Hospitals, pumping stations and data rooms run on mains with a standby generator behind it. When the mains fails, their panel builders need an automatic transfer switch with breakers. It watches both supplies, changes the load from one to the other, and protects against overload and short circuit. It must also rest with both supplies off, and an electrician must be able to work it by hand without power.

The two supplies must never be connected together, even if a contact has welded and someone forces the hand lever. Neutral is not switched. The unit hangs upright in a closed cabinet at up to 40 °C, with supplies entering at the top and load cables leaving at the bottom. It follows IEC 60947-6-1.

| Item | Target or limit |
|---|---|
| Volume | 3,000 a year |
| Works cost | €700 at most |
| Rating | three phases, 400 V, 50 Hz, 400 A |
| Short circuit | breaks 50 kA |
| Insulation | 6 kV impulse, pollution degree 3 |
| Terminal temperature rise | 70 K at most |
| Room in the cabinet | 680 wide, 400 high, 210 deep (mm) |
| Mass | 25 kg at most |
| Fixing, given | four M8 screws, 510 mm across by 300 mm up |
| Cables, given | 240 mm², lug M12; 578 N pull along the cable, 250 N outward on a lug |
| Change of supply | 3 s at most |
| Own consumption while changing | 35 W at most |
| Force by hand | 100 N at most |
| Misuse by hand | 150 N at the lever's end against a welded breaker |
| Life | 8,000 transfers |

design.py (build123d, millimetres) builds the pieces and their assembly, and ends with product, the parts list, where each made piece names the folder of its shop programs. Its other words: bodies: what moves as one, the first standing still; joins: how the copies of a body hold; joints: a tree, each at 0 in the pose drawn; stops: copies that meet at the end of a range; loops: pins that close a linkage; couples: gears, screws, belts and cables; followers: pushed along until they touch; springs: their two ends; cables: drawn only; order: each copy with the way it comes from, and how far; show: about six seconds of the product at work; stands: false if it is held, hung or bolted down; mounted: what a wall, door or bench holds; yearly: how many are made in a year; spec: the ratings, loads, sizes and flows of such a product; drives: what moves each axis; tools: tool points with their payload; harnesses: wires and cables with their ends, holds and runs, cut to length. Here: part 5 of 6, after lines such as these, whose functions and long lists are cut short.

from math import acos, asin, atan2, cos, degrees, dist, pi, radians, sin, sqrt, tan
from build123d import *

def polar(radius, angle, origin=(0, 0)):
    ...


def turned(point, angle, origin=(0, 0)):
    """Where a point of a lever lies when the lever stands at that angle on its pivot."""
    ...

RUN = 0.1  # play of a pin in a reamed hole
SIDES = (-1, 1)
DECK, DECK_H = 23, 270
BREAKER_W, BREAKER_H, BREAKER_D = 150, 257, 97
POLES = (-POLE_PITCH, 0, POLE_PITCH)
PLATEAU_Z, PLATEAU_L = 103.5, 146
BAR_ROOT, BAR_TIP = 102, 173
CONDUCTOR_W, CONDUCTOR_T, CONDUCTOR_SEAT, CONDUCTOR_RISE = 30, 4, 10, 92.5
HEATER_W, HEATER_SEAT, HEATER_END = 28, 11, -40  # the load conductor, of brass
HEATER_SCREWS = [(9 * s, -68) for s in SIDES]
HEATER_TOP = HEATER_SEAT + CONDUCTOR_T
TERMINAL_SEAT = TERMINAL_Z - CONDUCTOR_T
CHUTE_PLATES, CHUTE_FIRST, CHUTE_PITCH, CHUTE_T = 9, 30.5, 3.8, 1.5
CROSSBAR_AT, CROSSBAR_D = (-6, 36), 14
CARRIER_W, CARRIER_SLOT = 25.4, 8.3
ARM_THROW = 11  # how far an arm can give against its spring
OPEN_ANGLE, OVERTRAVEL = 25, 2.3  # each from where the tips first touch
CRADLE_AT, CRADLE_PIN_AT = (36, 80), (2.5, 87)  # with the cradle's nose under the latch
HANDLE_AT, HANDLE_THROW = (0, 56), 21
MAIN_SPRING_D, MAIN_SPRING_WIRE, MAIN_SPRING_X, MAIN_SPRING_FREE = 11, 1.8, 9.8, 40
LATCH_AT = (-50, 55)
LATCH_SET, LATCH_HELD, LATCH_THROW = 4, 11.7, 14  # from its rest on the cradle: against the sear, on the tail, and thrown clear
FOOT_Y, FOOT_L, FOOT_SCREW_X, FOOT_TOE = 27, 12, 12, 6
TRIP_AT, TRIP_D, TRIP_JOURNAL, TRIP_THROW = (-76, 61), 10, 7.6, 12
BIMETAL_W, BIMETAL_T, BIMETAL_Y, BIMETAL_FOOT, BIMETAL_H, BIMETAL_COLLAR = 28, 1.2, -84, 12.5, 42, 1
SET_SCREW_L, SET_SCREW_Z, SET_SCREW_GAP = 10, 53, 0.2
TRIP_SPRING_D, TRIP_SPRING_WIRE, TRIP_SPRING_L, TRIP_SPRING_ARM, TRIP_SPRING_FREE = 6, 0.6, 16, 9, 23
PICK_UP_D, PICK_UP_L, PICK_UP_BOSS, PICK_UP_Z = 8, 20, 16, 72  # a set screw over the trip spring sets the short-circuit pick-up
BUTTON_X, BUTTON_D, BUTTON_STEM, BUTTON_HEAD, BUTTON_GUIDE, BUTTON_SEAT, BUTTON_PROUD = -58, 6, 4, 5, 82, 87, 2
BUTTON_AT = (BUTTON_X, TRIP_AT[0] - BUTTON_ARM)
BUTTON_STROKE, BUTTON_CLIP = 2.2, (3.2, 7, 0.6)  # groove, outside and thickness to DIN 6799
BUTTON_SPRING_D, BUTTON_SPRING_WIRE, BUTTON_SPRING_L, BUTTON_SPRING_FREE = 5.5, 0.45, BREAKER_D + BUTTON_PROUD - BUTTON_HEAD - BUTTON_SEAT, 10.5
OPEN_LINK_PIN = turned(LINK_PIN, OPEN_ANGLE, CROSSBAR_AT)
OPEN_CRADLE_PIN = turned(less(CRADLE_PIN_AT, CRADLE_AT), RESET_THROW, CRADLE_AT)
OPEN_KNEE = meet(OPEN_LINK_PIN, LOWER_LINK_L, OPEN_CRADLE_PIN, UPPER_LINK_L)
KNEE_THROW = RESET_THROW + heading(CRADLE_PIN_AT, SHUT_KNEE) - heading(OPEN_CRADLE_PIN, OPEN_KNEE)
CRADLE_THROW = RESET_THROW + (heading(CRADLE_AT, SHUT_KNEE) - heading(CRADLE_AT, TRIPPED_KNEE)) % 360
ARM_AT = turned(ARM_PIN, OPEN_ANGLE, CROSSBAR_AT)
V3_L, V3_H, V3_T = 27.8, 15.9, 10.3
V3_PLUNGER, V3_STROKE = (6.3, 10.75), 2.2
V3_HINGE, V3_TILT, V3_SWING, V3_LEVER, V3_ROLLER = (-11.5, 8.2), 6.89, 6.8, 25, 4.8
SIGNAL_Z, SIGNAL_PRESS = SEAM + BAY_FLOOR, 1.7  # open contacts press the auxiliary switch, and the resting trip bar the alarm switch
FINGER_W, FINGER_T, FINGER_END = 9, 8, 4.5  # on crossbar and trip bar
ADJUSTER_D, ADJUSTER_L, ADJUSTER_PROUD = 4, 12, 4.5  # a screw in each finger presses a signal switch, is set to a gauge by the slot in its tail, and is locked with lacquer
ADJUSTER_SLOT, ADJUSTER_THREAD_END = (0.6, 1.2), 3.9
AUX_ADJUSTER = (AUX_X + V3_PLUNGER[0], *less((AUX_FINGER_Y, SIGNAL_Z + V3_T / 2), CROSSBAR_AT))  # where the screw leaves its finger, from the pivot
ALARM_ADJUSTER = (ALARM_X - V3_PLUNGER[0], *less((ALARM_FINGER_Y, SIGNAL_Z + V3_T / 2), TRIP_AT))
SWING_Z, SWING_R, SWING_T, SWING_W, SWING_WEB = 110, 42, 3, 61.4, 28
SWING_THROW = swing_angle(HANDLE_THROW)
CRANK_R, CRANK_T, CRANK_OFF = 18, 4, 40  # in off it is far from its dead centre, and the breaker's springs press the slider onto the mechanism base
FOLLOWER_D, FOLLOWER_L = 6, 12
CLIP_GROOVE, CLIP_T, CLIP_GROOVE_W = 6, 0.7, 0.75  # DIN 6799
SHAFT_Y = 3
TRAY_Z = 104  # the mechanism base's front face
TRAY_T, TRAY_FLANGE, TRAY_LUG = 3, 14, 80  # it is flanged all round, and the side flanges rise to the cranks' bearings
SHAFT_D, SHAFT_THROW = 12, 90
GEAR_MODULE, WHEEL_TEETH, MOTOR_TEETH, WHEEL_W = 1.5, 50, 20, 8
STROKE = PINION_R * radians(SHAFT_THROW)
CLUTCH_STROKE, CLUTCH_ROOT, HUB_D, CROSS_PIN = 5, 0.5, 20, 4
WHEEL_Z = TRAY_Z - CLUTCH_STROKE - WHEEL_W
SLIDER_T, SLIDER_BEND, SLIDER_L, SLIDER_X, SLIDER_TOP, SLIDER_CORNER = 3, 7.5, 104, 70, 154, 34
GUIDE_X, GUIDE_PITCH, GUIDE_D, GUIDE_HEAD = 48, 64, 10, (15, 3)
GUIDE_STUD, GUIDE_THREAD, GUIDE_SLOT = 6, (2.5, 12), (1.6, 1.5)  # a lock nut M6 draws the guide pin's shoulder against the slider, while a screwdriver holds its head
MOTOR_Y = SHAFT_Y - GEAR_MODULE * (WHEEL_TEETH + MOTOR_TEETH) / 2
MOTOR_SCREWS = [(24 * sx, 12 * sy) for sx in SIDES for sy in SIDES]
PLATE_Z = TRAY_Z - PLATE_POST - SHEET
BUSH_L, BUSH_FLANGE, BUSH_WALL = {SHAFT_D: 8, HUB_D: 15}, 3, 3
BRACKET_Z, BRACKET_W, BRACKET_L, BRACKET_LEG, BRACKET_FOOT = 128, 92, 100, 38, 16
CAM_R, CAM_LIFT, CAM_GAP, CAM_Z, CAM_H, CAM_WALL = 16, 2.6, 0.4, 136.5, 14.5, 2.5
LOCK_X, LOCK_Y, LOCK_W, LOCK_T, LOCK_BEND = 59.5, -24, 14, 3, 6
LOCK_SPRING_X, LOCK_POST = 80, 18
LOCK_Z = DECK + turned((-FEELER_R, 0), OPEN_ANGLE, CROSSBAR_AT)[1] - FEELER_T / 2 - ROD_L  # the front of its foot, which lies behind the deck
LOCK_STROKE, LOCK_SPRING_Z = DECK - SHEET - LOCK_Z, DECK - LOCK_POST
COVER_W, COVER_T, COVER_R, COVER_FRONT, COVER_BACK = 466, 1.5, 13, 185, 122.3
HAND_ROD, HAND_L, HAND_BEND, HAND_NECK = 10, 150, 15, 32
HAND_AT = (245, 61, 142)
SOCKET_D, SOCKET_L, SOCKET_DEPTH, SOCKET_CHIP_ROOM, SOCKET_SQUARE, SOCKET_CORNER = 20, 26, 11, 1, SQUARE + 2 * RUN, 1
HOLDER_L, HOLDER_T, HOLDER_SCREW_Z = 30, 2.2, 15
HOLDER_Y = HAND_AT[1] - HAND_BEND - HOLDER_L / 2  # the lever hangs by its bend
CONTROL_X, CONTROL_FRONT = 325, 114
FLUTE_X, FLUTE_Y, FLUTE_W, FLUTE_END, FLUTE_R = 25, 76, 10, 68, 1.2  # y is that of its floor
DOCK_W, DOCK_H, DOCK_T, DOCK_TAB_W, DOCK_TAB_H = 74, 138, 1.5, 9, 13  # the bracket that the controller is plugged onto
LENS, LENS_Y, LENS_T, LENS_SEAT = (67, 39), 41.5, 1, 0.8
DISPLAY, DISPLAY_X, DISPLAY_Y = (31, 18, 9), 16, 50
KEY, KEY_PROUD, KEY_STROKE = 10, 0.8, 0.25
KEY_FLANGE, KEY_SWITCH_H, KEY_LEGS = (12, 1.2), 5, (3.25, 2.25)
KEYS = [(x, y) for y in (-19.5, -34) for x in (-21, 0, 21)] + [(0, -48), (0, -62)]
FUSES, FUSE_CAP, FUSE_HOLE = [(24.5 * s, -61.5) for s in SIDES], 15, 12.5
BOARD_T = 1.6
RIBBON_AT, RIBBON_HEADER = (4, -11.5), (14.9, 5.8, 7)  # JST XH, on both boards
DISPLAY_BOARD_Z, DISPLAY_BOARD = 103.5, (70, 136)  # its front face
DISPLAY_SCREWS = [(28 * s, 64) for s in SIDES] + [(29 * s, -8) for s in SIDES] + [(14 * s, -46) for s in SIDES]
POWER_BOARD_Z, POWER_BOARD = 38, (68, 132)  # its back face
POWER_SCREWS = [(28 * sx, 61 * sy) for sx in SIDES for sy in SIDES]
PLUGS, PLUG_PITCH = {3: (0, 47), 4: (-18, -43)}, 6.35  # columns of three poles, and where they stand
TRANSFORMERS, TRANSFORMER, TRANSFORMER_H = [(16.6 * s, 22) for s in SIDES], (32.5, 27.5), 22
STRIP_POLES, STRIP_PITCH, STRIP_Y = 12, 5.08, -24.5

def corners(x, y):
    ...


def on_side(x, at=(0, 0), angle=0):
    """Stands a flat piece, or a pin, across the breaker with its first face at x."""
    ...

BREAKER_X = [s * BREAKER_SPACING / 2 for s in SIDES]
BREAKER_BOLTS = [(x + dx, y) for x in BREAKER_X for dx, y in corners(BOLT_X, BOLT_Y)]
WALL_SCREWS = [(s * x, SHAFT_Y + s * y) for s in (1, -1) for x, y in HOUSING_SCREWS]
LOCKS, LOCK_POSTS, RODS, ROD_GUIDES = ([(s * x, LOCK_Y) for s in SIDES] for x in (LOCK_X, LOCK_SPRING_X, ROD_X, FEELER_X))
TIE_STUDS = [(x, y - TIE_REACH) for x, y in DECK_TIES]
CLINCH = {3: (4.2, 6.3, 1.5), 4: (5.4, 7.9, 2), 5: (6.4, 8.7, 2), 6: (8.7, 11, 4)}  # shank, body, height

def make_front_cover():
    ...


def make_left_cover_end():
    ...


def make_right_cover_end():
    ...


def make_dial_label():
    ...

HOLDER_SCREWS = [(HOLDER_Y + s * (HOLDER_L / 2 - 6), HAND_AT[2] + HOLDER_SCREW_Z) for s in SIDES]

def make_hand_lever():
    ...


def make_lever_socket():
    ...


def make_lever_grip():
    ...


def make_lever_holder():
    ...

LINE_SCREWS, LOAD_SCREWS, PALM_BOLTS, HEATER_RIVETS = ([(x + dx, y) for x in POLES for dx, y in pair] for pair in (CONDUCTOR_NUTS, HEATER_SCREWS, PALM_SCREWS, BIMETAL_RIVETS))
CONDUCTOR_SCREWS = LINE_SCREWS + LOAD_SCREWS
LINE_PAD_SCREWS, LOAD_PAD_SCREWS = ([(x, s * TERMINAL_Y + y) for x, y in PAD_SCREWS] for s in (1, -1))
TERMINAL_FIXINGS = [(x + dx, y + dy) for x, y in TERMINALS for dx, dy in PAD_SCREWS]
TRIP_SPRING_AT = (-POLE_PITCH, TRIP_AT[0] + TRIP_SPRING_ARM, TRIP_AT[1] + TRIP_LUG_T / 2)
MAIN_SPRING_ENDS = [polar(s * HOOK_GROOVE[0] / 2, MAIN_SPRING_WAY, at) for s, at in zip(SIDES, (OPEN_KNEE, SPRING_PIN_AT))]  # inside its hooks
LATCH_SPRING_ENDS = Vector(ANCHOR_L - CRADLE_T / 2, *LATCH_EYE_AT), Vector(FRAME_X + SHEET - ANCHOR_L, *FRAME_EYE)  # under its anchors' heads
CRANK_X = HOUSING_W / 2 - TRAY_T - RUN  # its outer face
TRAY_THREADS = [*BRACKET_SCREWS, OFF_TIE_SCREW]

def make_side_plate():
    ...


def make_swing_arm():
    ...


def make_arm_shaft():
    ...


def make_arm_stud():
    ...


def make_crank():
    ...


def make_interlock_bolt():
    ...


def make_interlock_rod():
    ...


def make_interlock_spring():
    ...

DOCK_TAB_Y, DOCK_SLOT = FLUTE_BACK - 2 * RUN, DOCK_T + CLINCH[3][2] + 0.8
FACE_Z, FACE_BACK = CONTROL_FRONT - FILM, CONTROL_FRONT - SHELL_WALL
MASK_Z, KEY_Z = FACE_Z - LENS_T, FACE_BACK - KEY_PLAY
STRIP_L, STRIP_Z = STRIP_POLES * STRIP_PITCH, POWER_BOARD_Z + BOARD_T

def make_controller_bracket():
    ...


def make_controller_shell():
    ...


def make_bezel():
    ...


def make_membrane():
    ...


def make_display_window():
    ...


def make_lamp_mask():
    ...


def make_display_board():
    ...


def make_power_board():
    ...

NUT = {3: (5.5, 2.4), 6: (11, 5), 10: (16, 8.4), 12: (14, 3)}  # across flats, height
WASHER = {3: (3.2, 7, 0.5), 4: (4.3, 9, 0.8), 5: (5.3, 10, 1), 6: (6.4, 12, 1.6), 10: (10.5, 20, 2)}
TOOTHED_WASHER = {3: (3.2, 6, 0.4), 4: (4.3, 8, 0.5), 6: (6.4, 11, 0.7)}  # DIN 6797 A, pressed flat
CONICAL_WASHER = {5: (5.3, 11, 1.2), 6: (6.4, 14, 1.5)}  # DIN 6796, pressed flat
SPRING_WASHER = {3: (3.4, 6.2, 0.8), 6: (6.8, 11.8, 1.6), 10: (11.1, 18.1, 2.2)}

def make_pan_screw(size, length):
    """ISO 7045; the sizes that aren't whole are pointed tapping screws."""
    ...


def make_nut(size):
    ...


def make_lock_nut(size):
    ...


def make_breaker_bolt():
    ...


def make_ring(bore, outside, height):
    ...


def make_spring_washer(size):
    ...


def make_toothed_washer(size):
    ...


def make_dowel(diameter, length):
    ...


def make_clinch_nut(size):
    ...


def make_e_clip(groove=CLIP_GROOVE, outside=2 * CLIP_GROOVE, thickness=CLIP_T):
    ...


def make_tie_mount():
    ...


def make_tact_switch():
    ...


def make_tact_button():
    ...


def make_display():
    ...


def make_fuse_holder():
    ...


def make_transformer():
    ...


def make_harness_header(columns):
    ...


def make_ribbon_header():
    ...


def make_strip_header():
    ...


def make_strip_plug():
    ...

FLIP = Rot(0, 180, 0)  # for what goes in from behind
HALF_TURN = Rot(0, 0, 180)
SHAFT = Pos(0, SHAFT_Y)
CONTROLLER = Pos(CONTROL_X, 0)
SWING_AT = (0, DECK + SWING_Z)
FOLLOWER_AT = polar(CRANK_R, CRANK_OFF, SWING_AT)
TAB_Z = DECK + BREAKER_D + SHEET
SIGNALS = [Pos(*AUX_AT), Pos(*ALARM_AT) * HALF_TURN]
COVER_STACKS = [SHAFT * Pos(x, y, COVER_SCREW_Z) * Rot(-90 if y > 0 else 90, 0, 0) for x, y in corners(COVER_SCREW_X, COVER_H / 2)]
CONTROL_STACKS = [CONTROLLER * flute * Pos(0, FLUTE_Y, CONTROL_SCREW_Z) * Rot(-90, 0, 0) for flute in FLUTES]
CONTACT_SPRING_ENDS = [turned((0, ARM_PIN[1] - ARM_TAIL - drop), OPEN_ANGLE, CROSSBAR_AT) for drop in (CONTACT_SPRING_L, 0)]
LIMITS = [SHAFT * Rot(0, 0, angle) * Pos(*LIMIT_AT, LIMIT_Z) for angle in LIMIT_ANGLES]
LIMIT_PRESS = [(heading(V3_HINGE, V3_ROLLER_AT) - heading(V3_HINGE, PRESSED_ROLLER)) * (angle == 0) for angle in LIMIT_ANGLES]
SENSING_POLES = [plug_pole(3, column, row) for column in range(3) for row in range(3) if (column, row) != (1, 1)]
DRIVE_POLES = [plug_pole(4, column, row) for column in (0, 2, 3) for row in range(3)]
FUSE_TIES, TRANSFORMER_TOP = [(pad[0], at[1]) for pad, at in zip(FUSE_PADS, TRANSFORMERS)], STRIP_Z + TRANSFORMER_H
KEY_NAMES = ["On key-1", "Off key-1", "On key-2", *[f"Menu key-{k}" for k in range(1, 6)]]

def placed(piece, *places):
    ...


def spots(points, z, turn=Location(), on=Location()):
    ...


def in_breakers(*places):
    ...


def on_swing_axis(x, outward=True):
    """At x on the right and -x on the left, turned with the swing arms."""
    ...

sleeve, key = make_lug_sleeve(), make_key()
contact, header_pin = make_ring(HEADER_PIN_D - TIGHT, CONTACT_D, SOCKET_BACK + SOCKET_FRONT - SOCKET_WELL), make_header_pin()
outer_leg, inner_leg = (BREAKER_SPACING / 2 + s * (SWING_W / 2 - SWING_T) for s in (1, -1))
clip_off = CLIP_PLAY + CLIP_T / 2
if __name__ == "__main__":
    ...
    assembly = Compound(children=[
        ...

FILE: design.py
        *placed(make_lock_nut(GUIDE_STUD), *spots(corners(GUIDE_X, GUIDE_PITCH / 2), TRAY_Z + SLIDER_T)),  # Guide nut
        *placed(make_side_plate(), *in_breakers(Pos(0, 0, BREAKER_D) * HALF_TURN, Pos(0, 0, BREAKER_D))),  # Side plate
        *placed(make_swing_arm(), *[on_side(x, SWING_AT, SWING_THROW) for x in BREAKER_X]),  # Swing arm
        *placed(make_arm_shaft(), *on_swing_axis(CRANK_X)),  # Arm shaft
        *placed(make_arm_stud(), *on_swing_axis(outer_leg + SWING_T)),  # Arm stud
        *placed(make_e_clip(), *[on_side(s * x - CLIP_T / 2, SWING_AT, SWING_THROW + 180) for s in SIDES for x in (CRANK_X - CRANK_T - clip_off, inner_leg + clip_off, outer_leg - clip_off)]),  # Arm clip
        *placed(make_crank(), *[on_side(s * (CRANK_X - CRANK_T / 2), SWING_AT, CRANK_OFF) for s in SIDES]),  # Crank
        *placed(make_dowel(FOLLOWER_D, FOLLOWER_L), *[on_side(s * (CRANK_X - FOLLOWER_L / 2 - 2 * RUN) - FOLLOWER_L / 2, FOLLOWER_AT) for s in SIDES]),  # Follower pin
        *placed(make_ring(*CONICAL_WASHER[6]), *spots(BREAKER_BOLTS, TAB_Z)),  # Conical washer
        *placed(make_breaker_bolt(), *spots(BREAKER_BOLTS, TAB_Z + CONICAL_WASHER[6][2])),  # Breaker bolt
        *placed(make_interlock_rod(), *spots(RODS, LOCK_Z)),  # Interlock rod
        *placed(make_interlock_bolt(), *[Pos(0, LOCK_Y, LOCK_Z) * turn for turn in (HALF_TURN, Location())]),  # Interlock bolt
        *placed(make_ring(3, CLINCH[3][0], LOCK_POST), *spots(LOCK_POSTS, DECK, FLIP)),  # Interlock standoff
        *placed(make_interlock_spring(), *spots(LOCK_POSTS, LOCK_SPRING_Z)),  # Interlock spring
        *placed(make_ring(*WASHER[3]), *spots(LOCK_POSTS, LOCK_SPRING_Z, FLIP)),  # Interlock washer
        *placed(make_pan_screw(3, 6), *spots(LOCK_POSTS, LOCK_SPRING_Z - WASHER[3][2], FLIP)),  # Interlock screw

        *placed(make_front_cover(), SHAFT * Pos(0, 0, COVER_FRONT)),  # Front cover
        *placed(make_left_cover_end(), SHAFT * on_side(-COVER_W / 2)),  # Left cover end
        *placed(make_right_cover_end(), SHAFT * on_side(COVER_W / 2 - COVER_T)),  # Right cover end
        *placed(make_clinch_nut(3), *[SHAFT * on_side(COVER_W / 2 - COVER_T, at) * FLIP for at in HOLDER_SCREWS]),  # Holder nut
        *placed(make_toothed_washer(3), *COVER_STACKS),  # Cover toothed washer
        *placed(make_spring_washer(3), *[stack * Pos(0, 0, TOOTHED_WASHER[3][2]) for stack in COVER_STACKS]),  # Cover spring washer
        *placed(make_pan_screw(3, 8), *[stack * Pos(0, 0, TOOTHED_WASHER[3][2] + SPRING_WASHER[3][2]) for stack in COVER_STACKS]),  # Cover screw
        *placed(make_dial_label(), SHAFT * Pos(0, 0, COVER_FRONT)),  # Dial label
        *placed(make_lever_holder(), SHAFT * Pos(HAND_AT[0], HOLDER_Y, HAND_AT[2])),  # Lever holder
        *placed(make_pan_screw(3, 6), *[SHAFT * on_side(COVER_W / 2 + HOLDER_T, at) for at in HOLDER_SCREWS]),  # Holder screw
        *placed(make_hand_lever(), SHAFT * Pos(*HAND_AT)),  # Hand lever
        *placed(make_lever_socket(), SHAFT * Pos(*HAND_AT) * Pos(0, 0, -HAND_NECK - SOCKET_DEPTH)),  # Lever socket
        *placed(make_lever_grip(), SHAFT * Pos(*HAND_AT) * Pos(0, -HAND_L) * Rot(-90, 0, 0)),  # Lever grip

        *placed(make_controller_bracket(), CONTROLLER * Pos(0, 0, DECK)),  # Controller bracket
        *placed(make_clinch_nut(3), *[stack * Pos(0, 0, DOCK_TAB_Y - DOCK_T - FLUTE_Y) * FLIP for stack in CONTROL_STACKS]),  # Controller nut
        *placed(make_controller_shell(), CONTROLLER),  # Controller shell
        *placed(make_ring(*WASHER[3]), *CONTROL_STACKS),  # Controller washer
        *placed(make_spring_washer(3), *[stack * Pos(0, 0, WASHER[3][2]) for stack in CONTROL_STACKS]),  # Controller spring washer
        *placed(make_pan_screw(3, 8), *[stack * Pos(0, 0, WASHER[3][2] + SPRING_WASHER[3][2]) for stack in CONTROL_STACKS]),  # Controller screw
        *placed(make_power_board(), CONTROLLER * Pos(0, 0, POWER_BOARD_Z)),  # Power board
        *placed(make_pan_screw(2.9, 9.5), *spots(POWER_SCREWS, STRIP_Z, on=CONTROLLER), *spots(DISPLAY_SCREWS, DISPLAY_BOARD_Z - BOARD_T, FLIP, CONTROLLER)),  # Board screw
        *placed(make_transformer(), *spots(TRANSFORMERS, STRIP_Z, on=CONTROLLER)),  # Transformer
        *placed(make_tie_mount(), *spots(FUSE_TIES, TRANSFORMER_TOP, on=CONTROLLER)),  # Tie mount
        *placed(make_harness_header(3), CONTROLLER * Pos(*PLUGS[3], POWER_BOARD_Z)),  # Sensing header
        *placed(make_harness_header(4), CONTROLLER * Pos(*PLUGS[4], POWER_BOARD_Z)),  # Drive header
        *placed(header_pin, *spots(SENSING_POLES, POWER_BOARD_Z, FLIP, CONTROLLER)),  # Sensing pin
        *placed(header_pin, *spots(DRIVE_POLES, POWER_BOARD_Z, FLIP, CONTROLLER)),  # Drive pin
        *placed(make_strip_header(), CONTROLLER * Pos(POWER_BOARD[0] / 2, STRIP_Y, STRIP_Z)),  # Strip header
        *placed(make_strip_plug(), CONTROLLER * Pos(POWER_BOARD[0] / 2, STRIP_Y, STRIP_Z)),  # Strip plug
        *placed(make_bezel(), CONTROLLER),  # Bezel
        *placed(make_display_window(), CONTROLLER * Pos(0, LENS_Y, FACE_Z - LENS_T)),  # Display window
        *placed(make_lamp_mask(), CONTROLLER),  # Lamp mask
        *placed(make_membrane(), CONTROLLER * Pos(0, 0, FACE_Z)),  # Face film
        *placed(make_display_board(), CONTROLLER * Pos(0, 0, DISPLAY_BOARD_Z - BOARD_T)),  # Display board
        *placed(make_ribbon_header(), CONTROLLER * Pos(*RIBBON_AT, STRIP_Z), CONTROLLER * Pos(*RIBBON_AT, DISPLAY_BOARD_Z - BOARD_T) * FLIP),  # Ribbon connector
        *placed(make_display(), *[CONTROLLER * Pos(s * DISPLAY_X, DISPLAY_Y, DISPLAY_BOARD_Z) for s in SIDES]),  # Display
        *placed(make_tact_switch(), *spots(KEYS, DISPLAY_BOARD_Z, on=CONTROLLER)),  # Key switch
        *placed(make_tact_button(), *spots(KEYS, DISPLAY_BOARD_Z, on=CONTROLLER)),  # Key button
        *placed(key, *spots(KEYS[0:3:2], KEY_Z, on=CONTROLLER)),  # On key
        *placed(key, *spots(KEYS[1:2], KEY_Z, on=CONTROLLER)),  # Off key
        *placed(key, *spots(KEYS[3:], KEY_Z, on=CONTROLLER)),  # Menu key
        *placed(make_fuse_holder(), *spots(FUSES, CONTROL_FRONT, on=CONTROLLER)),  # Fuse holder
        *placed(make_nut(12), *spots(FUSES, FACE_BACK, FLIP, CONTROLLER)),  # Fuse holder nut
    ])


# The product

def point(x, y, z):
    """From the panel's frame to the product's."""
    return [x, -z, y + BAR_TIP]


def way(x, y, z):
    return [x, -z, y]


def run(name, count, unit=0):
    """The copies of a piece in one of several like units."""
    return [f"{name}-{unit * count + k + 1}" for k in range(count)]


OUT, IN, RIGHT, LEFT, ABOVE, BELOW = way(0, 0, 1), way(0, 0, -1), way(1, 0, 0), way(-1, 0, 0), way(0, 1, 0), way(0, -1, 0)
SUPPLIES = ("main", "standby")
SLIDERS = ("Left slider-1", "Right slider-1")
POSITIONS = ("main on", "both off", "standby on")
LIMIT_COPIES = [[copy.format(part) for part in ("switch", "lever")] for copy in ("Limit {}-1", "Off limit {}-1", "Limit {}-2")]
LEAD_COLOURS = ("#f0cf1e", "#27b899", "#b8122e", "#1560d0")  # L1, L2, L3, N
GREY_PAINT, GREY, DARK_GREY = "#6d727e paint", "#717383 plastic", "#45454d plastic"


def made(names, material, finish, **more):
    return {name: {"folder": name.lower().replace(" ", "_"), "material": material, "finish": finish, **more} for name in names.split(", ")}


def standard(names, size):
    return {name: {"bought": size} for name in names.split(", ")}


def unit(names, sold_as, material, finish, grams, **more):
    return {name: {"bought": sold_as, "material": material, "finish": finish, "grams": grams, **more} for name in names.split(", ")}


def tapped(size, *spans):
    return [{"male": False, "d": size, "pitch": {3: 0.5, 4: 0.7, 6: 1, 8: 1.25, 12: 1}[size], "from": list(a), "to": list(b)} for a, b in spans]


def rolled(size, tip, end):
    return [{**thread, "male": True} for thread in tapped(size, ((0, 0, tip), (0, 0, end)))]


def tapped_through(places, z, thickness):
    return tapped(4, *[((*at, z), (*at, z + thickness)) for at in places])


def adjuster_thread(at, length, angle=0):
    return tapped(ADJUSTER_D, [(at[0], *turned((at[1] + depth, at[2]), angle)) for depth in (0, length)])


PICK_UP_THREAD = tapped(PICK_UP_D, [(*TRIP_SPRING_AT[:2], z) for z in (PLATEAU_Z, PLATEAU_Z - PICK_UP_L)])
MOTOR = "reversible synchronous gear motor 68 mm, 230 V, 20 W, 30 rpm, 2.5 N m"
RUN_CAPACITOR = "motor capacitor CBB61, 1 uF 450 V, 37 x 23 x 13, leads 0.5 mm2 x 210"
LIMIT_SWITCH = "lever microswitch V3, roller lever 25 mm, 16 A 250 V"
OFF_LIMIT_SWITCH = "lever microswitch V3, roller lever 25 mm, gold contacts, 0.1 A 250 V"
SIGNAL_SWITCH = "snap-action microswitch V3, plunger 0.5 N, gold contacts, 0.1 A 250 V, solder tabs"
KEY_SWITCH = "tactile key switch 6 x 6 x 5, four legs, 1.6 N, 12 V 50 mA"
PHASE_LUG, NEUTRAL_LUG = (f"crimp ring lug M{size} with a phase-coloured boot, 0.5-1.5 mm2" for size in (10, 5))
SENSING_SOCKET, DRIVE_SOCKET = (f"panel connector, {poles} poles, 6.35 mm, 600 V 10 A" for poles in (9, 12))
SENSING_HEADER, DRIVE_HEADER = (f"board header, {poles} poles, 6.35 mm, 600 V 10 A" for poles in (9, 12))
STRIP = "pluggable terminal strip, 12 poles, 5.08 mm, 250 V 10 A"

pieces = {
    **made("Base, Front cover, Left cover end, Right cover end, Housing wall, Lower housing wall, Controller bracket", "steel DC01", GREY_PAINT),
    **made("Mechanism base", "steel DC01", GREY_PAINT, threads=tapped_through(TRAY_THREADS, -TRAY_T, TRAY_T)),
    **made("Motor plate, Side plate, Swing arm, Upper link, Lower link, Yoke, Armature, Left frame, Right frame", "steel DC01", "zinc steel"),
    **made("Bracket, Hand lever, Handle lever, Interlock bolt", "structural steel S355", "zinc steel"),
    **made("Interlock rod", "pultruded GRP", "#d9d6b8 plastic"),
    **made("Arc plate", "steel DC01", "zinc steel", set=True),
    **made("Arc runner", "steel DC01", "nickel"),
    **made("Crank, Spacer, Lever socket", "mild steel S235", "zinc steel"),
    **made("Cradle, Latch", "steel C45", "blackened steel"),
    **made("Pinion, Clutch wheel, Motor gear, Left slider, Right slider", "alloy steel 42CrMo4", "blackened steel"),
    **made("Main shaft, Arm shaft, Arm stud, Knee pin, Hanger pin", "free-cutting steel 11SMnPb30", "zinc steel"),
    **made("Lever stud", "cold-heading steel C10C", "zinc steel"),
    **made("Guide pin", "cold-heading steel C10C", "zinc steel", threads=rolled(GUIDE_STUD, *GUIDE_THREAD)),
    **made("Signal adjuster", "cold-heading steel C10C", "zinc steel", threads=rolled(ADJUSTER_D, -ADJUSTER_L, -ADJUSTER_THREAD_END)),
    **made("Lever grip", "TPE", "black rubber"),
    **made("Lever holder", "PA6", "black plastic"),
    **made("Cam", "acetal (POM)", "white plastic"),
    **made("Indicator, Controller shell, Bezel", "PC-ABS V0", GREY),
    **made("Neutral block", "PC V0", GREY),
    **made("Breaker case", "BMC", DARK_GREY),
    **made("Breaker lid", "BMC", GREY, threads=PICK_UP_THREAD),
    **made("Handle shield, Toggle", "BMC", "black plastic"),
    **made("Crossbar", "BMC", "black plastic", threads=adjuster_thread(AUX_ADJUSTER, FINGER_T, -OPEN_ANGLE)),
    **made("Trip bar", "BMC", "black plastic", threads=adjuster_thread(ALARM_ADJUSTER, -FINGER_T)),
    **made("Straight bar, Splayed bar", "copper ETP", "tin"),
    **made("Conductor", "copper ETP", "silver", threads=tapped_through(LINE_PAD_SCREWS, TERMINAL_SEAT, CONDUCTOR_T)),
    **made("Braid palm", "copper ETP", "silver"),
    **made("Heater", "brass C260", "silver", threads=tapped_through(HEATER_SCREWS, HEATER_SEAT, CONDUCTOR_T) + tapped_through(LOAD_PAD_SCREWS, TERMINAL_SEAT, CONDUCTOR_T)),
    **made("Contact arm", "copper ETP", "copper"),
    **made("Fixed tip, Moving tip", "silver contact AgSnO2", "silver"),  # the oxide keeps the tips from welding
    **made("Bimetal", "bimetal strip steel", "steel", threads=tapped(3, [(0, y, SET_SCREW_Z - HEATER_TOP) for y in (0, BIMETAL_T + BIMETAL_COLLAR)])),
    **made("Chute cheek, Flame screen", "vulcanised fibre", "#9a3b2a plastic"),
    **made("Trip button", "PA6-GF30 V0", "#d0203a plastic"),
    **made("Back sheet, Bay floor", "GPO-3 laminate", "#2c2c2c plastic"),
    **made("Vent flap", "aramid paper", "#e9e5ee plastic"),
    **made("Main spring, Latch spring, Contact spring, Trip spring, Button spring, Clutch spring, Interlock spring", "spring steel", "steel"),
    **made("Dial label, Face film", "PC", "#5f6475 plastic"),
    **made("Warning label", "polyester film", "#ead23c plastic"),
    **made("Test label, Calibration seal", "polyester film", "white plastic"),
    **made("Off flag", "polyester film", "#1f9a3a plastic"),
    **made("On flag", "polyester film", "#d0203a plastic"),
    **made("Display window", "PC", "clear"),
    **made("Lamp mask", "PC-ABS V0", "black plastic"),
    **made("On key", "PC-ABS V0", "#d0203a plastic", folder="key"),
    **made("Off key", "PC-ABS V0", "#35a853 plastic", folder="key"),
    **made("Menu key", "PC-ABS V0", "black plastic", folder="key"),
    **made("Display board", "FR4", "black plastic"),
    **made("Power board", "FR4", "#1d6b3a plastic"),
    **standard("Clinch nut M6", "CLINCH M6"),
    **standard("Clinch nut M4, Conductor nut, Frame nut, Plate nut", "CLINCH M4"),
    **standard("Yoke nut", "CLINCH M5"),
    **standard("Toggle nut, Cover nut, Holder nut, Controller nut", "CLINCH M3"),
    **standard("Plate standoff", "STANDOFF M4x16"),
    **standard("Interlock standoff", "STANDOFF M3x18"),
    **standard("Anchor stud", "STUD M4x10"),
    **standard("Neutral insert", "INSERT M5x6"),
    # Machine screws and set screws inside the breakers and the drive come with a locking patch
    **standard("Holder screw, Interlock screw", "ISO7045 M3x6"),
    **standard("Cover screw, Controller screw", "ISO7045 M3x8"),
    **standard("Toggle screw, Limit screw", "ISO7045 M3x25"),
    **standard("Bracket screw, Bonding screw, Anchor screw", "ISO7045 M4x6"),
    **standard("Capacitor screw, Housing screw, Plate screw, Motor screw, Frame screw", "ISO7045 M4x8"),
    **standard("Conductor screw", "ISO7045 M4x10"),
    **standard("Pad screw", "ISO7045 M4x16"),
    **standard("Neutral screw", "ISO7045 M5x8"),
    **standard("Earth screw", "ISO7045 M6x14"),
    **standard("Board screw", "TAPPING 2.9x9.5"),
    **standard("Signal screw", "TAPPING 2.9x13"),
    **standard("Block screw", "TAPPING 3.5x9.5"),
    **standard("Lid screw", "TAPPING 4.2x38"),
    **standard("Breaker bolt", "ISO4017 M6x110"),
    "Terminal screw": {"bought": "ISO4762 M10x30", "finish": "zinc steel"},
    **standard("Palm screw", "ISO4762 M5x14"),
    **standard("Calibration screw", "ISO4026 M3x10"),
    **standard("Pick-up screw", "ISO4026 M8x20"),
    **standard("Calibration nut, Limit nut", "ISO4032 M3"),
    **standard("Guide nut", "ISO7040 M6"),
    **standard("Anchor nut", "ISO10511 M4"),
    **standard("Terminal nut", "ISO4032 M10"),
    **standard("Controller washer, Limit washer, Interlock washer", "ISO7089 M3"),
    **standard("Neutral washer", "ISO7089 M5"),
    **standard("Washer M6", "ISO7089 M6"),
    **standard("Terminal washer", "ISO7089 M10"),
    **standard("Cam pin", "ISO2338 3x18"),
    **standard("Indicator pin", "ISO2338 3x20"),
    **standard("Clutch pin", "ISO2338 4x20"),
    **standard("Lever pin", "ISO2338 4x35"),
    **standard("Cradle pin", "ISO2338 5x8"),
    **standard("Link pin", "ISO2338 5x35"),
    **standard("Armature rivet", "RIVET 3x5"),
    **standard("Bimetal rivet", "RIVET 3x5.2"),
    **standard("Arm clip", "DIN6799 6"),
    **standard("Button clip", "DIN6799 3.2"),
    **standard("Motor clip", "DIN6799 5"),
    **unit("Pinion pin", "hardened dowel pin 4 m6 x 20, steel, ISO 8734", "hardened steel, 60 HRC", "ground steel", 2),

    **unit("Frame pin", "hardened dowel pin 5 m6 x 40, steel, ISO 8734", "hardened steel, 60 HRC", "ground steel", 6.2),
    **unit("Follower pin", "hardened dowel pin 6 m6 x 12, steel, ISO 8734", "hardened steel, 60 HRC", "ground steel", 2.6),
    **unit("Arm pin", "slotted spring pin ISO 13337 5 x 24, light duty, 10.4 kN", "spring steel", "oiled spring steel", 1.2, flexible=True),
    **unit("Spring anchor", "grooved pin 2 x 8, round head, steel, ISO 8746", "mild steel", "zinc steel", 0.25),
    **unit("Cover spring washer, Controller spring washer", "spring lock washer M3, DIN 127 B, 3.1 x 6.2 x 0.8", "zinc steel", "zinc steel", 0.1),
    **unit("Spring washer M6", "spring lock washer M6, DIN 127 B, 6.1 x 11.8 x 1.6", "zinc steel", "zinc steel", 0.9),
    **unit("Conical washer", "conical spring washer for M6, 6.4 x 14 x 1.5", "spring steel", "zinc steel", 1.4),
    **unit("Palm washer", "conical spring washer for M5, 5.3 x 11 x 1.2", "spring steel", "zinc steel", 0.7),
    **unit("Terminal spring washer", "spring lock washer M10, DIN 127 B, 10.2 x 18.1 x 2.2", "zinc steel", "zinc steel", 2.6),
    **unit("Serrated lock washer", "toothed earthing washer M4, 4.3 x 8 x 0.5", "zinc steel", "zinc steel", 0.1),
    **unit("Cover toothed washer", "toothed earthing washer M3, 3.2 x 6 x 0.4", "zinc steel", "zinc steel", 0.05),
    **unit("Earth washer", "toothed earthing washer M6, 6.4 x 11 x 0.7", "zinc steel", "zinc steel", 0.3),
    **unit("Earth nut", "hexagon weld nut M6, DIN 929", "mild steel", "zinc steel", 3.2, threads=tapped(6, ((0, 0, 0), (0, 0, NUT[6][1])))),
    **unit("Wheel circlip", "shaft circlip DIN 471 20 x 1.2, groove 19 x 1.3", "spring steel", "blackened spring steel", 1.3, flexible=True),
    **unit("Front bush", "flanged sintered bush 12 x 18 x 8, flange 24 x 3", "sintered bronze", "bronze", 11),
    **unit("Rear bush", "flanged sintered bush 20 x 26 x 15, flange 32 x 3", "sintered bronze", "bronze", 27),
    **unit("Lead grommet", "rubber grommet for an 8 mm hole, 8 x 5, 2 mm panel", "rubber", "#e8e8ea plastic", 0.3, flexible=True),
    **unit("Harness grommet", "rubber grommet for a 12 mm hole, 12 x 8, 2 mm panel", "rubber", "black rubber", 1, flexible=True),
    **unit("Snap bushing", "nylon snap-in cable grommet for a 12 mm hole, bore 9, 3 mm panel", "pa66", "black plastic", 0.5),
    **unit("Motor case", MOTOR, "steel", "zinc steel", 640, threads=tapped(4, *[((x, y, 0), (x, y, -8)) for x, y in MOTOR_SCREWS])),
    **unit("Motor shaft", MOTOR, "steel", "steel", 12),
    **unit("Motor capacitor", RUN_CAPACITOR, "abs filled with film and resin", "black plastic", 16),
    **unit("Limit switch", LIMIT_SWITCH, "pbt", "black plastic", 6.1),
    **unit("Limit lever", LIMIT_SWITCH, "stainless steel 304", "stainless steel", 0.8),
    **unit("Off limit switch", OFF_LIMIT_SWITCH, "pbt", "black plastic", 6.1),
    **unit("Off limit lever", OFF_LIMIT_SWITCH, "stainless steel 304", "stainless steel", 0.8),
    **unit("Limit standoff", "round spacer M3 x 6, bore 3.2, outside 6, nylon", "pa66", "white plastic", 0.15),
    **unit("Signal switch", SIGNAL_SWITCH, "pbt", "black plastic", 6.1),
    **unit("Signal plunger", SIGNAL_SWITCH, "pbt", "red plastic", 0.1),
    **unit("Key switch", KEY_SWITCH, "pa6", "black plastic", 0.25),
    **unit("Key button", KEY_SWITCH, "pom", "grey plastic", 0.03),
    **unit("Phase lug", PHASE_LUG, "copper, tinned", "tin", 1.3),
    **unit("Yellow sleeve", PHASE_LUG, "pvc", f"{LEAD_COLOURS[0]} plastic", 0.2),
    **unit("Green sleeve", PHASE_LUG, "pvc", f"{LEAD_COLOURS[1]} plastic", 0.2),
    **unit("Red sleeve", PHASE_LUG, "pvc", f"{LEAD_COLOURS[2]} plastic", 0.2),
    **unit("Neutral lug", NEUTRAL_LUG, "copper, tinned", "tin", 1),
    **unit("Blue sleeve", NEUTRAL_LUG, "pvc", f"{LEAD_COLOURS[3]} plastic", 0.2),
    **unit("Bonding lug", "bare crimp ring lug M4, 0.5-1.5 mm2", "copper, tinned", "tin", 0.8),
    **unit("Wire marker", "wire marker sleeve 2.4 x 9", "pvc", "white plastic", 0.1),
    **unit("Tie anchor", "cable tie anchor for M4, 19 x 9.5 x 5, nylon V-0", "pa66", "white plastic", 0.5),
    **unit("Tie mount", "self-adhesive cable tie mount 12.5 x 12.5, nylon, acrylic pad", "pa66", "white plastic", 0.25),
    **unit("Lead clip", "P-clip 3.2 mm, 10 wide, M3, heat-stabilised nylon", "pa66", "black plastic", 0.5),
    **unit("Ribbon connector", "wire-to-board header JST XH, 5 poles, 2.5 mm, 3 A", "pa66", "white plastic", 0.5),
    **unit("Sensing socket", SENSING_SOCKET, "pa6", "white plastic", 6),
    **unit("Sensing contact", SENSING_SOCKET, "brass, tinned", "tin", 0.3),
    **unit("Drive socket", DRIVE_SOCKET, "pa6", "white plastic", 8),
    **unit("Drive contact", DRIVE_SOCKET, "brass, tinned", "tin", 0.3),
    **unit("Sensing header", SENSING_HEADER, "pa6", "white plastic", 4),
    **unit("Sensing pin", SENSING_HEADER, "brass, tinned", "tin", 0.4),
    **unit("Drive header", DRIVE_HEADER, "pa6", "white plastic", 5),
    **unit("Drive pin", DRIVE_HEADER, "brass, tinned", "tin", 0.4),
    **unit("Motor socket", "panel connector Mini-Fit Jr. with tinned crimp pins, 4 poles, 4.2 mm, 600 V 9 A", "pa66", "white plastic", 2.5),
    **unit("Signal socket", "panel connector Micro-Fit with gold crimp pins, 4 poles, 3 mm, 250 V 5 A", "pa66", "black plastic", 1.4),
    **unit("Off socket", "panel connector Micro-Fit with gold crimp pins, 2 poles, 3 mm, 250 V 5 A", "pa66", "black plastic", 1),
    **unit("Strip header", STRIP, "pa6", "green plastic", 5),
    **unit("Strip plug", STRIP, "pa6", "green plastic", 19),
    **unit("Transformer", "potted electronic transformer, EI30 pins, 85-305 V to 12 V DC regulated, 5 W", "pa6", "blue plastic", 32),
    **unit("Display", "LED display, three digits of 10 mm, red, 2 V 20 mA", "epoxy", "#4a4548 plastic", 5),
    **unit("Fuse holder", "panel fuse holder with fuse 5 x 20, 2 A 250 V", "bakelite", "black plastic", 6, threads=[{"male": True, "d": 12, "pitch": 1, "from": [0, 0, 0], "to": [0, 0, -10]}]),
    **unit("Fuse holder nut", "panel nut M12 x 1, nylon", "pa6", "black plastic", 0.3, threads=tapped(12, ((0, 0, 0), (0, 0, 3)))),
}

bodies = {
    "frame": [],
    "motor": ["Motor shaft-1", "Motor gear-1", "Motor clip-1"],
    "wheel": ["Clutch wheel-1", "Wheel circlip-1"],
    "shaft": ["Main shaft-1", "Clutch pin-1", "Pinion-1", "Pinion pin-1", "Cam-1", "Cam pin-1", "Indicator-1", "Indicator pin-1", "Off flag-1", "On flag-1"],
}
joints, joins, stops, loops, couples, followers, springs, cables = [], [], [], [], [], [], [], []


def joint(name, kind, on, at, axis, span=None, copies=None, moves=None, **more):
    if copies:
        bodies[name] = copies
    joints.append({"name": name, "type": kind, "on": on, "moves": moves or name, "at": at, "axis": axis, **({"range": list(span)} if span else {}), **more})


def join(kind, firsts, seconds):
    """Joins copies pair by pair, or each of them to one."""
    joins.extend([a, b, kind] for a, b in zip(firsts, seconds * len(firsts)))


def put(copies, source=None, travel=40, **more):
    return {"put": [copies] if isinstance(copies, str) else copies, **({"from": source, "travel": travel} if source else {}), **more}


def group(name, steps, source=None, travel=40, **more):
    return [{"group": name, "steps": steps}, put("@" + name, source, travel, **more)]


# Motor, clutch and main shaft; turning to the left closes the main breaker
joint("transfer", "hinge", "frame", point(0, SHAFT_Y, PLATE_Z), OUT, (-SHAFT_THROW, SHAFT_THROW), moves="wheel")
joint("clutch", "slide", "wheel", point(0, SHAFT_Y, WHEEL_Z), IN, (0, CLUTCH_STROKE), moves="shaft")  # pushed in, the shaft turns by hand without the wheel
joint("motor", "hinge", "frame", point(0, MOTOR_Y, PLATE_Z), OUT)
couples.append({"follows": "motor", "drive": "transfer", "ratio": -WHEEL_TEETH / MOTOR_TEETH, "between": ["Motor gear-1", "Clutch wheel-1"]})
stops += [{"joint": "clutch", "at": 0, "between": ["Clutch pin-1", "Clutch wheel-1"]}, {"joint": "clutch", "at": CLUTCH_STROKE, "between": ["Pinion-1", "Clutch wheel-1"]}]
springs.append({"copy": "Clutch spring-1", "from": ["frame", point(0, SHAFT_Y, BRACKET_Z + BUSH_FLANGE)], "to": ["shaft", point(0, SHAFT_Y, CAM_Z + CAM_H - CAM_WALL)]})
join("press", ["Clutch pin-1", "Pinion pin-1", "Cam pin-1", "Indicator pin-1"], ["Main shaft-1"])
join("press", ["Rear bush-1", "Front bush-1"], ["Motor plate-1", "Bracket-1"])
join("press", run("Plate standoff", 4), ["Mechanism base-1"])
join("press", run("Plate nut", 2), ["Motor plate-1"])
join("press", run("Cover nut", 4), ["Lower housing wall-1", "Housing wall-1"])
join("snap", ["Snap bushing-1"], ["Mechanism base-1"])
join("weld", ["Housing wall-1", "Lower housing wall-1"], ["Mechanism base-1"])
join("glue", ["Off flag-1", "On flag-1"], ["On flag-1", "Indicator-1"])
for position, (_, lever), place, press in zip(POSITIONS, LIMIT_COPIES, LIMITS, LIMIT_PRESS):
    joint(f"{position} limit", "hinge", "frame", point(*(place * Pos(*V3_HINGE, V3_T / 2)).position), IN, (-press, V3_SWING - press), [lever])
    followers.append({"joint": f"{position} limit", "between": [lever, "Cam-1"], "toward": -1})

# Base, cover, lever and controller
DECK_FASTENERS = run("Clinch nut M6", 8) + run("Clinch nut M4", len(WALL_SCREWS)) + run("Interlock standoff", 2) + run("Anchor stud", len(TIE_STUDS))
PLUG_SOCKETS = ["Motor socket-1", "Off socket-1", *run("Signal socket", 2)]
*DECK_ANCHORS, OFF_ANCHOR = run("Tie anchor", len(TIE_STUDS) + 1)
join("press", DECK_FASTENERS, ["Base-1"])
join("weld", ["Controller bracket-1", "Earth nut-1"], ["Base-1"])
join("press", run("Controller nut", 4), ["Controller bracket-1"])
join("press", run("Holder nut", 2), ["Right cover end-1"])
join("snap", ["Sensing socket-1", "Drive socket-1", *PLUG_SOCKETS], ["Base-1"])
join("snap", ["Bezel-1"], ["Controller shell-1"])
join("glue", run("Tie mount", 2), run("Transformer", 2))
join("press", run("Neutral insert", 2), run("Neutral block", 2))  # knurled and set with heat
join("glue", ["Warning label-1", "Dial label-1", "Face film-1", "Lamp mask-1"], ["Housing wall-1", "Front cover-1", "Bezel-1", "Display window-1"])
join("weld", ["Left cover end-1", "Right cover end-1"], ["Front cover-1"])
joins += [["Lever socket-1", "Hand lever-1", "weld"], ["Lever grip-1", "Hand lever-1", "press"], ["Hand lever-1", "Lever holder-1", "snap"]]
join("solder", [*run("Transformer", 2), "Sensing header-1", "Drive header-1", "Strip header-1", "Ribbon connector-1"], ["Power board-1"])
join("solder", run("Sensing pin", len(SENSING_POLES)) + run("Drive pin", len(DRIVE_POLES)), ["Power board-1"])
join("solder", [*run("Display", 2), *run("Key switch", 8), "Ribbon connector-2"], ["Display board-1"])
for k, (at, cap, button) in enumerate(zip(KEYS, KEY_NAMES, run("Key button", 8)), 1):
    joint(f"key {k}", "slide", "frame", point(CONTROL_X + at[0], at[1], DISPLAY_BOARD_Z + KEY_SWITCH_H), IN, (0, KEY_STROKE), [cap, button])


def breaker(n):
    """Enters one breaker with its slider and swing arm, and gives the steps that build it."""
    supply, closed = SUPPLIES[n], {"transfer": -SIDES[n] * SHAFT_THROW}
    slider, swing, handle, trip, latch, cradle, knee, link, crossbar, aux, alarm, button, lock = (
        f"{supply} {part}" for part in ("slider", "swing arm", "toggle", "trip bar", "latch", "cradle", "knee", "link", "crossbar", "auxiliary", "alarm", "trip button", "interlock"))

    def one(name):
        return f"{name}-{n + 1}"

    def some(name, count):
        return run(name, count, n)

    def at(place, x=0):
        return point(BREAKER_X[n] + x, place[0], DECK + place[1])

    arms, tips, conductors, pins = some("Contact arm", 3), some("Moving tip", 3), some("Conductor", 3), some("Frame pin", 3)
    nuts, anchors, adjusters = some("Conductor nut", len(LINE_SCREWS)), some("Spring anchor", 2), some("Signal adjuster", 2)
    frame_nuts = {"Left frame": some("Frame nut", 4)[:2], "Right frame": some("Frame nut", 4)[2:]}
    plates, cheeks, spacers, plungers = some("Arc plate", 3 * CHUTE_PLATES), some("Chute cheek", 6), some("Spacer", 4), some("Signal plunger", 2)
    joint(slider, "slide", "frame", point(SIDES[n] * GUIDE_X, 0, TRAY_Z), BELOW, (-STROKE, STROKE), [SLIDERS[n], *some("Guide pin", 2), *some("Guide nut", 2)])
    joint(swing, "hinge", "frame", at((0, SWING_Z)), LEFT, (0, 2 * SWING_THROW), [*map(one, ("Swing arm", "Arm shaft", "Arm stud", "Crank", "Follower pin")), *some("Arm clip", 3)])
    joint(handle, "hinge", "frame", at(HANDLE_AT), LEFT, (0, 2 * HANDLE_THROW), [*map(one, ("Handle lever", "Handle shield", "Toggle", "Toggle screw", "Toggle nut", "Lever pin", "Hanger pin"))])
    joint(button, "slide", "frame", at((BUTTON_AT[1], BUTTON_GUIDE), BUTTON_X), IN, (0, BUTTON_STROKE), [one("Trip button"), one("Button clip")])
    joint(trip, "hinge", "frame", at(TRIP_AT), RIGHT, (0, TRIP_THROW), [one("Trip bar"), adjusters[1], *some("Armature", 3), *some("Armature rivet", 6)])
    joint(latch, "hinge", "frame", at(LATCH_AT), RIGHT, (0, LATCH_THROW), [one("Latch"), anchors[0]], after={button: BUTTON_STROKE})
    joint(cradle, "hinge", "frame", at(CRADLE_AT), LEFT, (0, CRADLE_THROW), [one("Cradle")], after={**closed, knee: KNEE_THROW, button: BUTTON_STROKE, latch: LATCH_THROW})
    # The knee's range counts from off; before it snaps, the cradle has risen against the latch
    joint(knee, "hinge", cradle, at(OPEN_CRADLE_PIN), RIGHT, (0, KNEE_THROW), [*some("Upper link", 2), one("Cradle pin"), one("Knee pin")], after={**closed, cradle: 0})
    joint(link, "hinge", knee, at(OPEN_KNEE), RIGHT, None, [one("Lower link"), one("Link pin")])
    joint(crossbar, "hinge", "frame", at(CROSSBAR_AT), LEFT, None, [one("Crossbar"), adjusters[0], *some("Arm pin", 3)])
    joint(lock, "slide", "frame", point(*LOCKS[n], PLATE_Z), OUT, (0, LOCK_STROKE), [one("Interlock bolt"), one("Interlock rod")])
    followers.append({"joint": lock, "between": [one("Interlock rod"), one("Crossbar")], "toward": 1})
    followers.append({"joint": trip, "between": [one("Trip bar"), one("Trip button"), one("Latch")], "toward": -1})
    for name, plunger, switch, inward, pusher in zip((aux, alarm), plungers, SIGNALS, (BELOW, ABOVE), adjusters):
        x, y, z = (switch * Pos(V3_PLUNGER[0], V3_H / 2, V3_T / 2)).position
        joint(name, "slide", "frame", at((y, z), x), inward, (-SIGNAL_PRESS, V3_STROKE - SIGNAL_PRESS), [plunger])
        followers.append({"joint": name, "between": [plunger, pusher], "toward": -1})
    loops.append({"between": [link, crossbar], "at": at(OPEN_LINK_PIN), "axis": RIGHT})
    couples.append({"follows": slider, "drive": "transfer", "ratio": -SIDES[n] * STROKE / SHAFT_THROW, "between": [SLIDERS[n], "Pinion-1"]})
    followers.append({"joint": swing, "between": [one("Follower pin"), SLIDERS[n]], "pushed": True})
    followers.append({"joint": handle, "between": [one("Toggle"), one("Swing arm")], "pushed": True})
    stops.append({"joint": "transfer", "at": closed["transfer"], "between": [some("Guide pin", 2)[0], "Mechanism base-1"]})
    stops.append({"joint": lock, "at": LOCK_STROKE, "between": [one("Interlock bolt"), "Base-1"]})
    stops.append({"joint": button, "at": 0, "between": [one("Button clip"), one("Breaker lid")]})
    stops.append({"joint": knee, "at": 0, "between": [one("Crossbar"), pins[2]]})
    stops.append({"joint": knee, "at": KNEE_THROW, "between": [one("Lower link"), one("Cradle")]})
    stops.append({"joint": latch, "at": 0, "between": [one("Latch"), one("Cradle")]})
    stops.append({"joint": trip, "at": TRIP_THROW, "between": [some("Armature", 3)[1], some("Yoke", 3)[1]]})
    stops.append({"joint": cradle, "at": CRADLE_THROW, "between": [one("Crossbar"), pins[2]]})
    for k, x in enumerate(POLES):
        wipe = f"{supply} contact {k + 1}"
        joint(wipe, "hinge", crossbar, at(ARM_AT, x), RIGHT, (0, ARM_THROW), [arms[k], tips[k]])
        followers.append({"joint": wipe, "between": [tips[k], some("Fixed tip", 3)[k]], "toward": -1})
        springs.append({"copy": some("Contact spring", 3)[k], "from": [crossbar, at(CONTACT_SPRING_ENDS[0], x)], "to": [wipe, at(CONTACT_SPRING_ENDS[1], x)]})
    for s, spring in zip(SIDES, some("Main spring", 2)):
        springs.append({"copy": spring, "from": [knee, at(MAIN_SPRING_ENDS[0], s * MAIN_SPRING_X)], "to": [handle, at(MAIN_SPRING_ENDS[1], s * MAIN_SPRING_X)]})
    moving, fixed = (at((y, z), x) for x, y, z in LATCH_SPRING_ENDS)
    springs.append({"copy": one("Latch spring"), "from": [latch, moving], "to": ["frame", fixed]})
    x, y, z = TRIP_SPRING_AT
    springs.append({"copy": one("Trip spring"), "from": [trip, at((y, z), x)], "to": ["frame", at((y, z + TRIP_SPRING_L), x)]})
    seat, head = (at((BUTTON_AT[1], BUTTON_SEAT + rise), BUTTON_X) for rise in (0, BUTTON_SPRING_L))
    springs.append({"copy": one("Button spring"), "from": ["frame", seat], "to": [button, head]})
    springs.append({"copy": one("Interlock spring"), "from": ["frame", point(*LOCK_POSTS[n], LOCK_SPRING_Z)], "to": [lock, point(*LOCK_POSTS[n], LOCK_Z - LOCK_T)]})

    # Tips and runners are hard-soldered between electrodes, which heat only the joint
    join("solder", tips + some("Fixed tip", 3), arms + conductors)
    join("solder", some("Arc runner", 3), conductors)
    join("press", nuts, [conductor for conductor in conductors for _ in SIDES])
    join("press", some("Yoke nut", 6), [yoke for yoke in some("Yoke", 3) for _ in SIDES])
    join("press", some("Arm pin", 3), [one("Crossbar")])
    join("press", [one("Follower pin")], [one("Crank")])
    join("press", [one("Lever pin"), one("Hanger pin")], [one("Handle lever")])
    join("press", [one("Lower link")], [one("Link pin")])
    for pin in ("Cradle pin", "Knee pin"):
        join("press", some("Upper link", 2), [one(pin)])
    for frame, stud in zip(("Left frame", "Right frame"), some("Lever stud", 2)):
        join("press", [*pins, stud, *frame_nuts[frame]], [one(frame)])
    join("press", anchors, [one("Latch"), one("Right frame")])
    join("glue", [one("Back sheet"), one("Test label")], [one("Breaker case")])
    join("glue", some("Vent flap", 3) + some("Calibration seal", 3), [one("Breaker lid")])

    slant, upright = (way(0, *polar(1, 90 + angle)) for angle in (OPEN_ANGLE, HANDLE_THROW))
    poles, carried, chutes = [], [], []
    for k in range(3):
        pair = slice(2 * k, 2 * k + 2)
        poles += group(f"{supply} line side {k + 1}", [put(conductors[k]), put(nuts[pair], OUT), put(some("Fixed tip", 3)[k], OUT), put(some("Arc runner", 3)[k], OUT)], OUT, 70)
        poles += group(f"{supply} yoke {k + 1}", [put(some("Yoke", 3)[k]), put(some("Yoke nut", 6)[pair], IN)], OUT, 70)
        poles += group(f"{supply} load side {k + 1}", [
            put(some("Heater", 3)[k]), put(some("Bimetal", 3)[k], OUT), put(some("Bimetal rivet", 6)[pair], OUT, 60),
            put(some("Calibration screw", 3)[k], BELOW, 60), put(some("Calibration nut", 3)[k], BELOW, 60)], OUT, 70)
        carried += group(f"{supply} arm {k + 1}", [put(arms[k]), put(tips[k], [-v for v in slant])], slant, 60)
        stack = plates[k * CHUTE_PLATES:(k + 1) * CHUTE_PLATES]
        chutes += group(f"{supply} chute {k + 1}", [put(cheeks[2 * k]), put(stack, RIGHT), put(cheeks[2 * k + 1], RIGHT)], OUT, 150)
        for cheek in cheeks[pair]:
            join("stake", stack, [cheek])
    frames = []
    for s, (frame, feet) in zip(SIDES, frame_nuts.items()):
        fitted = [put(one(frame)), put(feet, OUT), *[put(anchors[1], LEFT)] * (s > 0)]
        frames += group(f"{supply} {frame.lower()}", fitted, path=[way(s * (CARRIER_W / 2 + RUN - FOOT_TOE), 0, 0), way(0, 0, 90)])
    mechanism = [
        put(one("Crossbar")), put(some("Contact spring", 3), slant, 60), *carried, put(adjusters[0], BELOW),
        put(some("Arm pin", 3)[1], LEFT, 80), put(some("Arm pin", 3)[0], LEFT), put(some("Arm pin", 3)[2], RIGHT),
        *group(f"{supply} cradle and links", [
            put(one("Cradle")), put(one("Cradle pin"), LEFT), put(some("Upper link", 2)[0], LEFT), put(some("Upper link", 2)[1], RIGHT),
            put(one("Lower link"), IN), put(one("Knee pin"), RIGHT)], OUT),
        *frames, put(spacers, OUT, 50),
        *group(f"{supply} latch and anchor", [put(one("Latch")), put(anchors[0], RIGHT)], BELOW), put(pins[:2], LEFT, 90), put(pins[2], LEFT, 90), put(one("Latch spring"), OUT, 50),
        *group(f"{supply} handle", [put(one("Handle lever")), put(one("Toggle nut"), [-v for v in upright], 90), put([one("Lever pin"), one("Hanger pin")], RIGHT)], OUT, 60),
        *[put(stud, path=[way(s * 8, 0, 0), way(0, 0, 80)]) for s, stud in zip(SIDES, some("Lever stud", 2))],
        put(one("Link pin"), LEFT, 90), put(some("Main spring", 2), path=[way(0, 22, 0), way(0, 0, 60)]),
    ]
    trip_unit = [put(one("Trip bar")), put(some("Armature", 3), ABOVE), put(some("Armature rivet", 6), BELOW), put(adjusters[1], ABOVE)]
    lid = [
        put(one("Breaker lid")), put(one("Button spring"), OUT), put(one("Trip button"), OUT, 60), put(one("Button clip"), path=[way(10, 0, 0), way(0, 0, -60)]),
        *[put(list(pair), IN, 60) for pair in zip(some("Signal switch", 2), plungers)], put(one("Lead clip"), IN, 60),
        put(one("Bay floor"), IN, 60), put(some("Signal screw", 2), IN, 60), put(some("Vent flap", 3), ABOVE),
    ]
    past_latch = [[way(0, 0, 18), *[way(0, -3, 0)] * (x == 0), way(0, 0, 100)] for x in POLES]
    return group(f"{supply} breaker", [
        put(one("Breaker case")), put(some("Terminal nut", 6), OUT, 50), *poles, put(some("Conductor screw", len(CONDUCTOR_SCREWS)) + some("Pad screw", len(TERMINAL_FIXINGS)), IN),
        *group(f"{supply} trip unit", trip_unit, OUT, 50),
        # Arm, braids and palm are welded together on the bench; the palms hang ahead of the mechanism as it goes in
        put(some("Braid palm", 3), OUT, 70), *group(f"{supply} mechanism", mechanism, OUT, 90), put(some("Frame screw", 4), IN), put(one("Back sheet"), IN),
        *[put(run(name, 2, 3 * n + k), path=path) for name in ("Palm washer", "Palm screw") for k, path in enumerate(past_latch)], put(one("Handle shield"), upright),
        *chutes, put(some("Flame screen", 3), OUT, 100),
        # As the lid goes on, the signal switches' plungers ride up the adjusters' cones
        *group(f"{supply} lid", lid, OUT, 130), put([*some("Lid screw", 4), one("Trip spring")], OUT, 100), put(one("Pick-up screw"), OUT, 60),
        put(one("Toggle"), upright), put(one("Toggle screw"), upright, 50), put(some("Calibration seal", 3), BELOW), put(one("Test label"), LEFT),
    ], OUT)


def swing_arm_steps(n):
    outward, inward = (LEFT, RIGHT)[n], (RIGHT, LEFT)[n]
    inner, outer = run("Side plate", 2, n)[::SIDES[n]]
    clips, sideways = run("Arm clip", 3, n), way(0, *polar(1, SWING_THROW))
    return [
        *group(f"{SUPPLIES[n]} crank", [put(f"Crank-{n + 1}"), put(f"Follower pin-{n + 1}", inward)], OUT),
        put(f"Arm shaft-{n + 1}", outward), put(clips[0], sideways), put(inner, outward), put(f"Swing arm-{n + 1}", outward), put(clips[1], sideways),
        put(outer, outward), put(f"Arm stud-{n + 1}", outward), put(clips[2], sideways),
        put(SLIDERS[n], path=[way(-SIDES[n] * 8, 0, 0), way(0, 0, 80)]), put(run("Guide pin", 2, n), IN, 100), put(run("Guide nut", 2, n), OUT, 70),
    ]
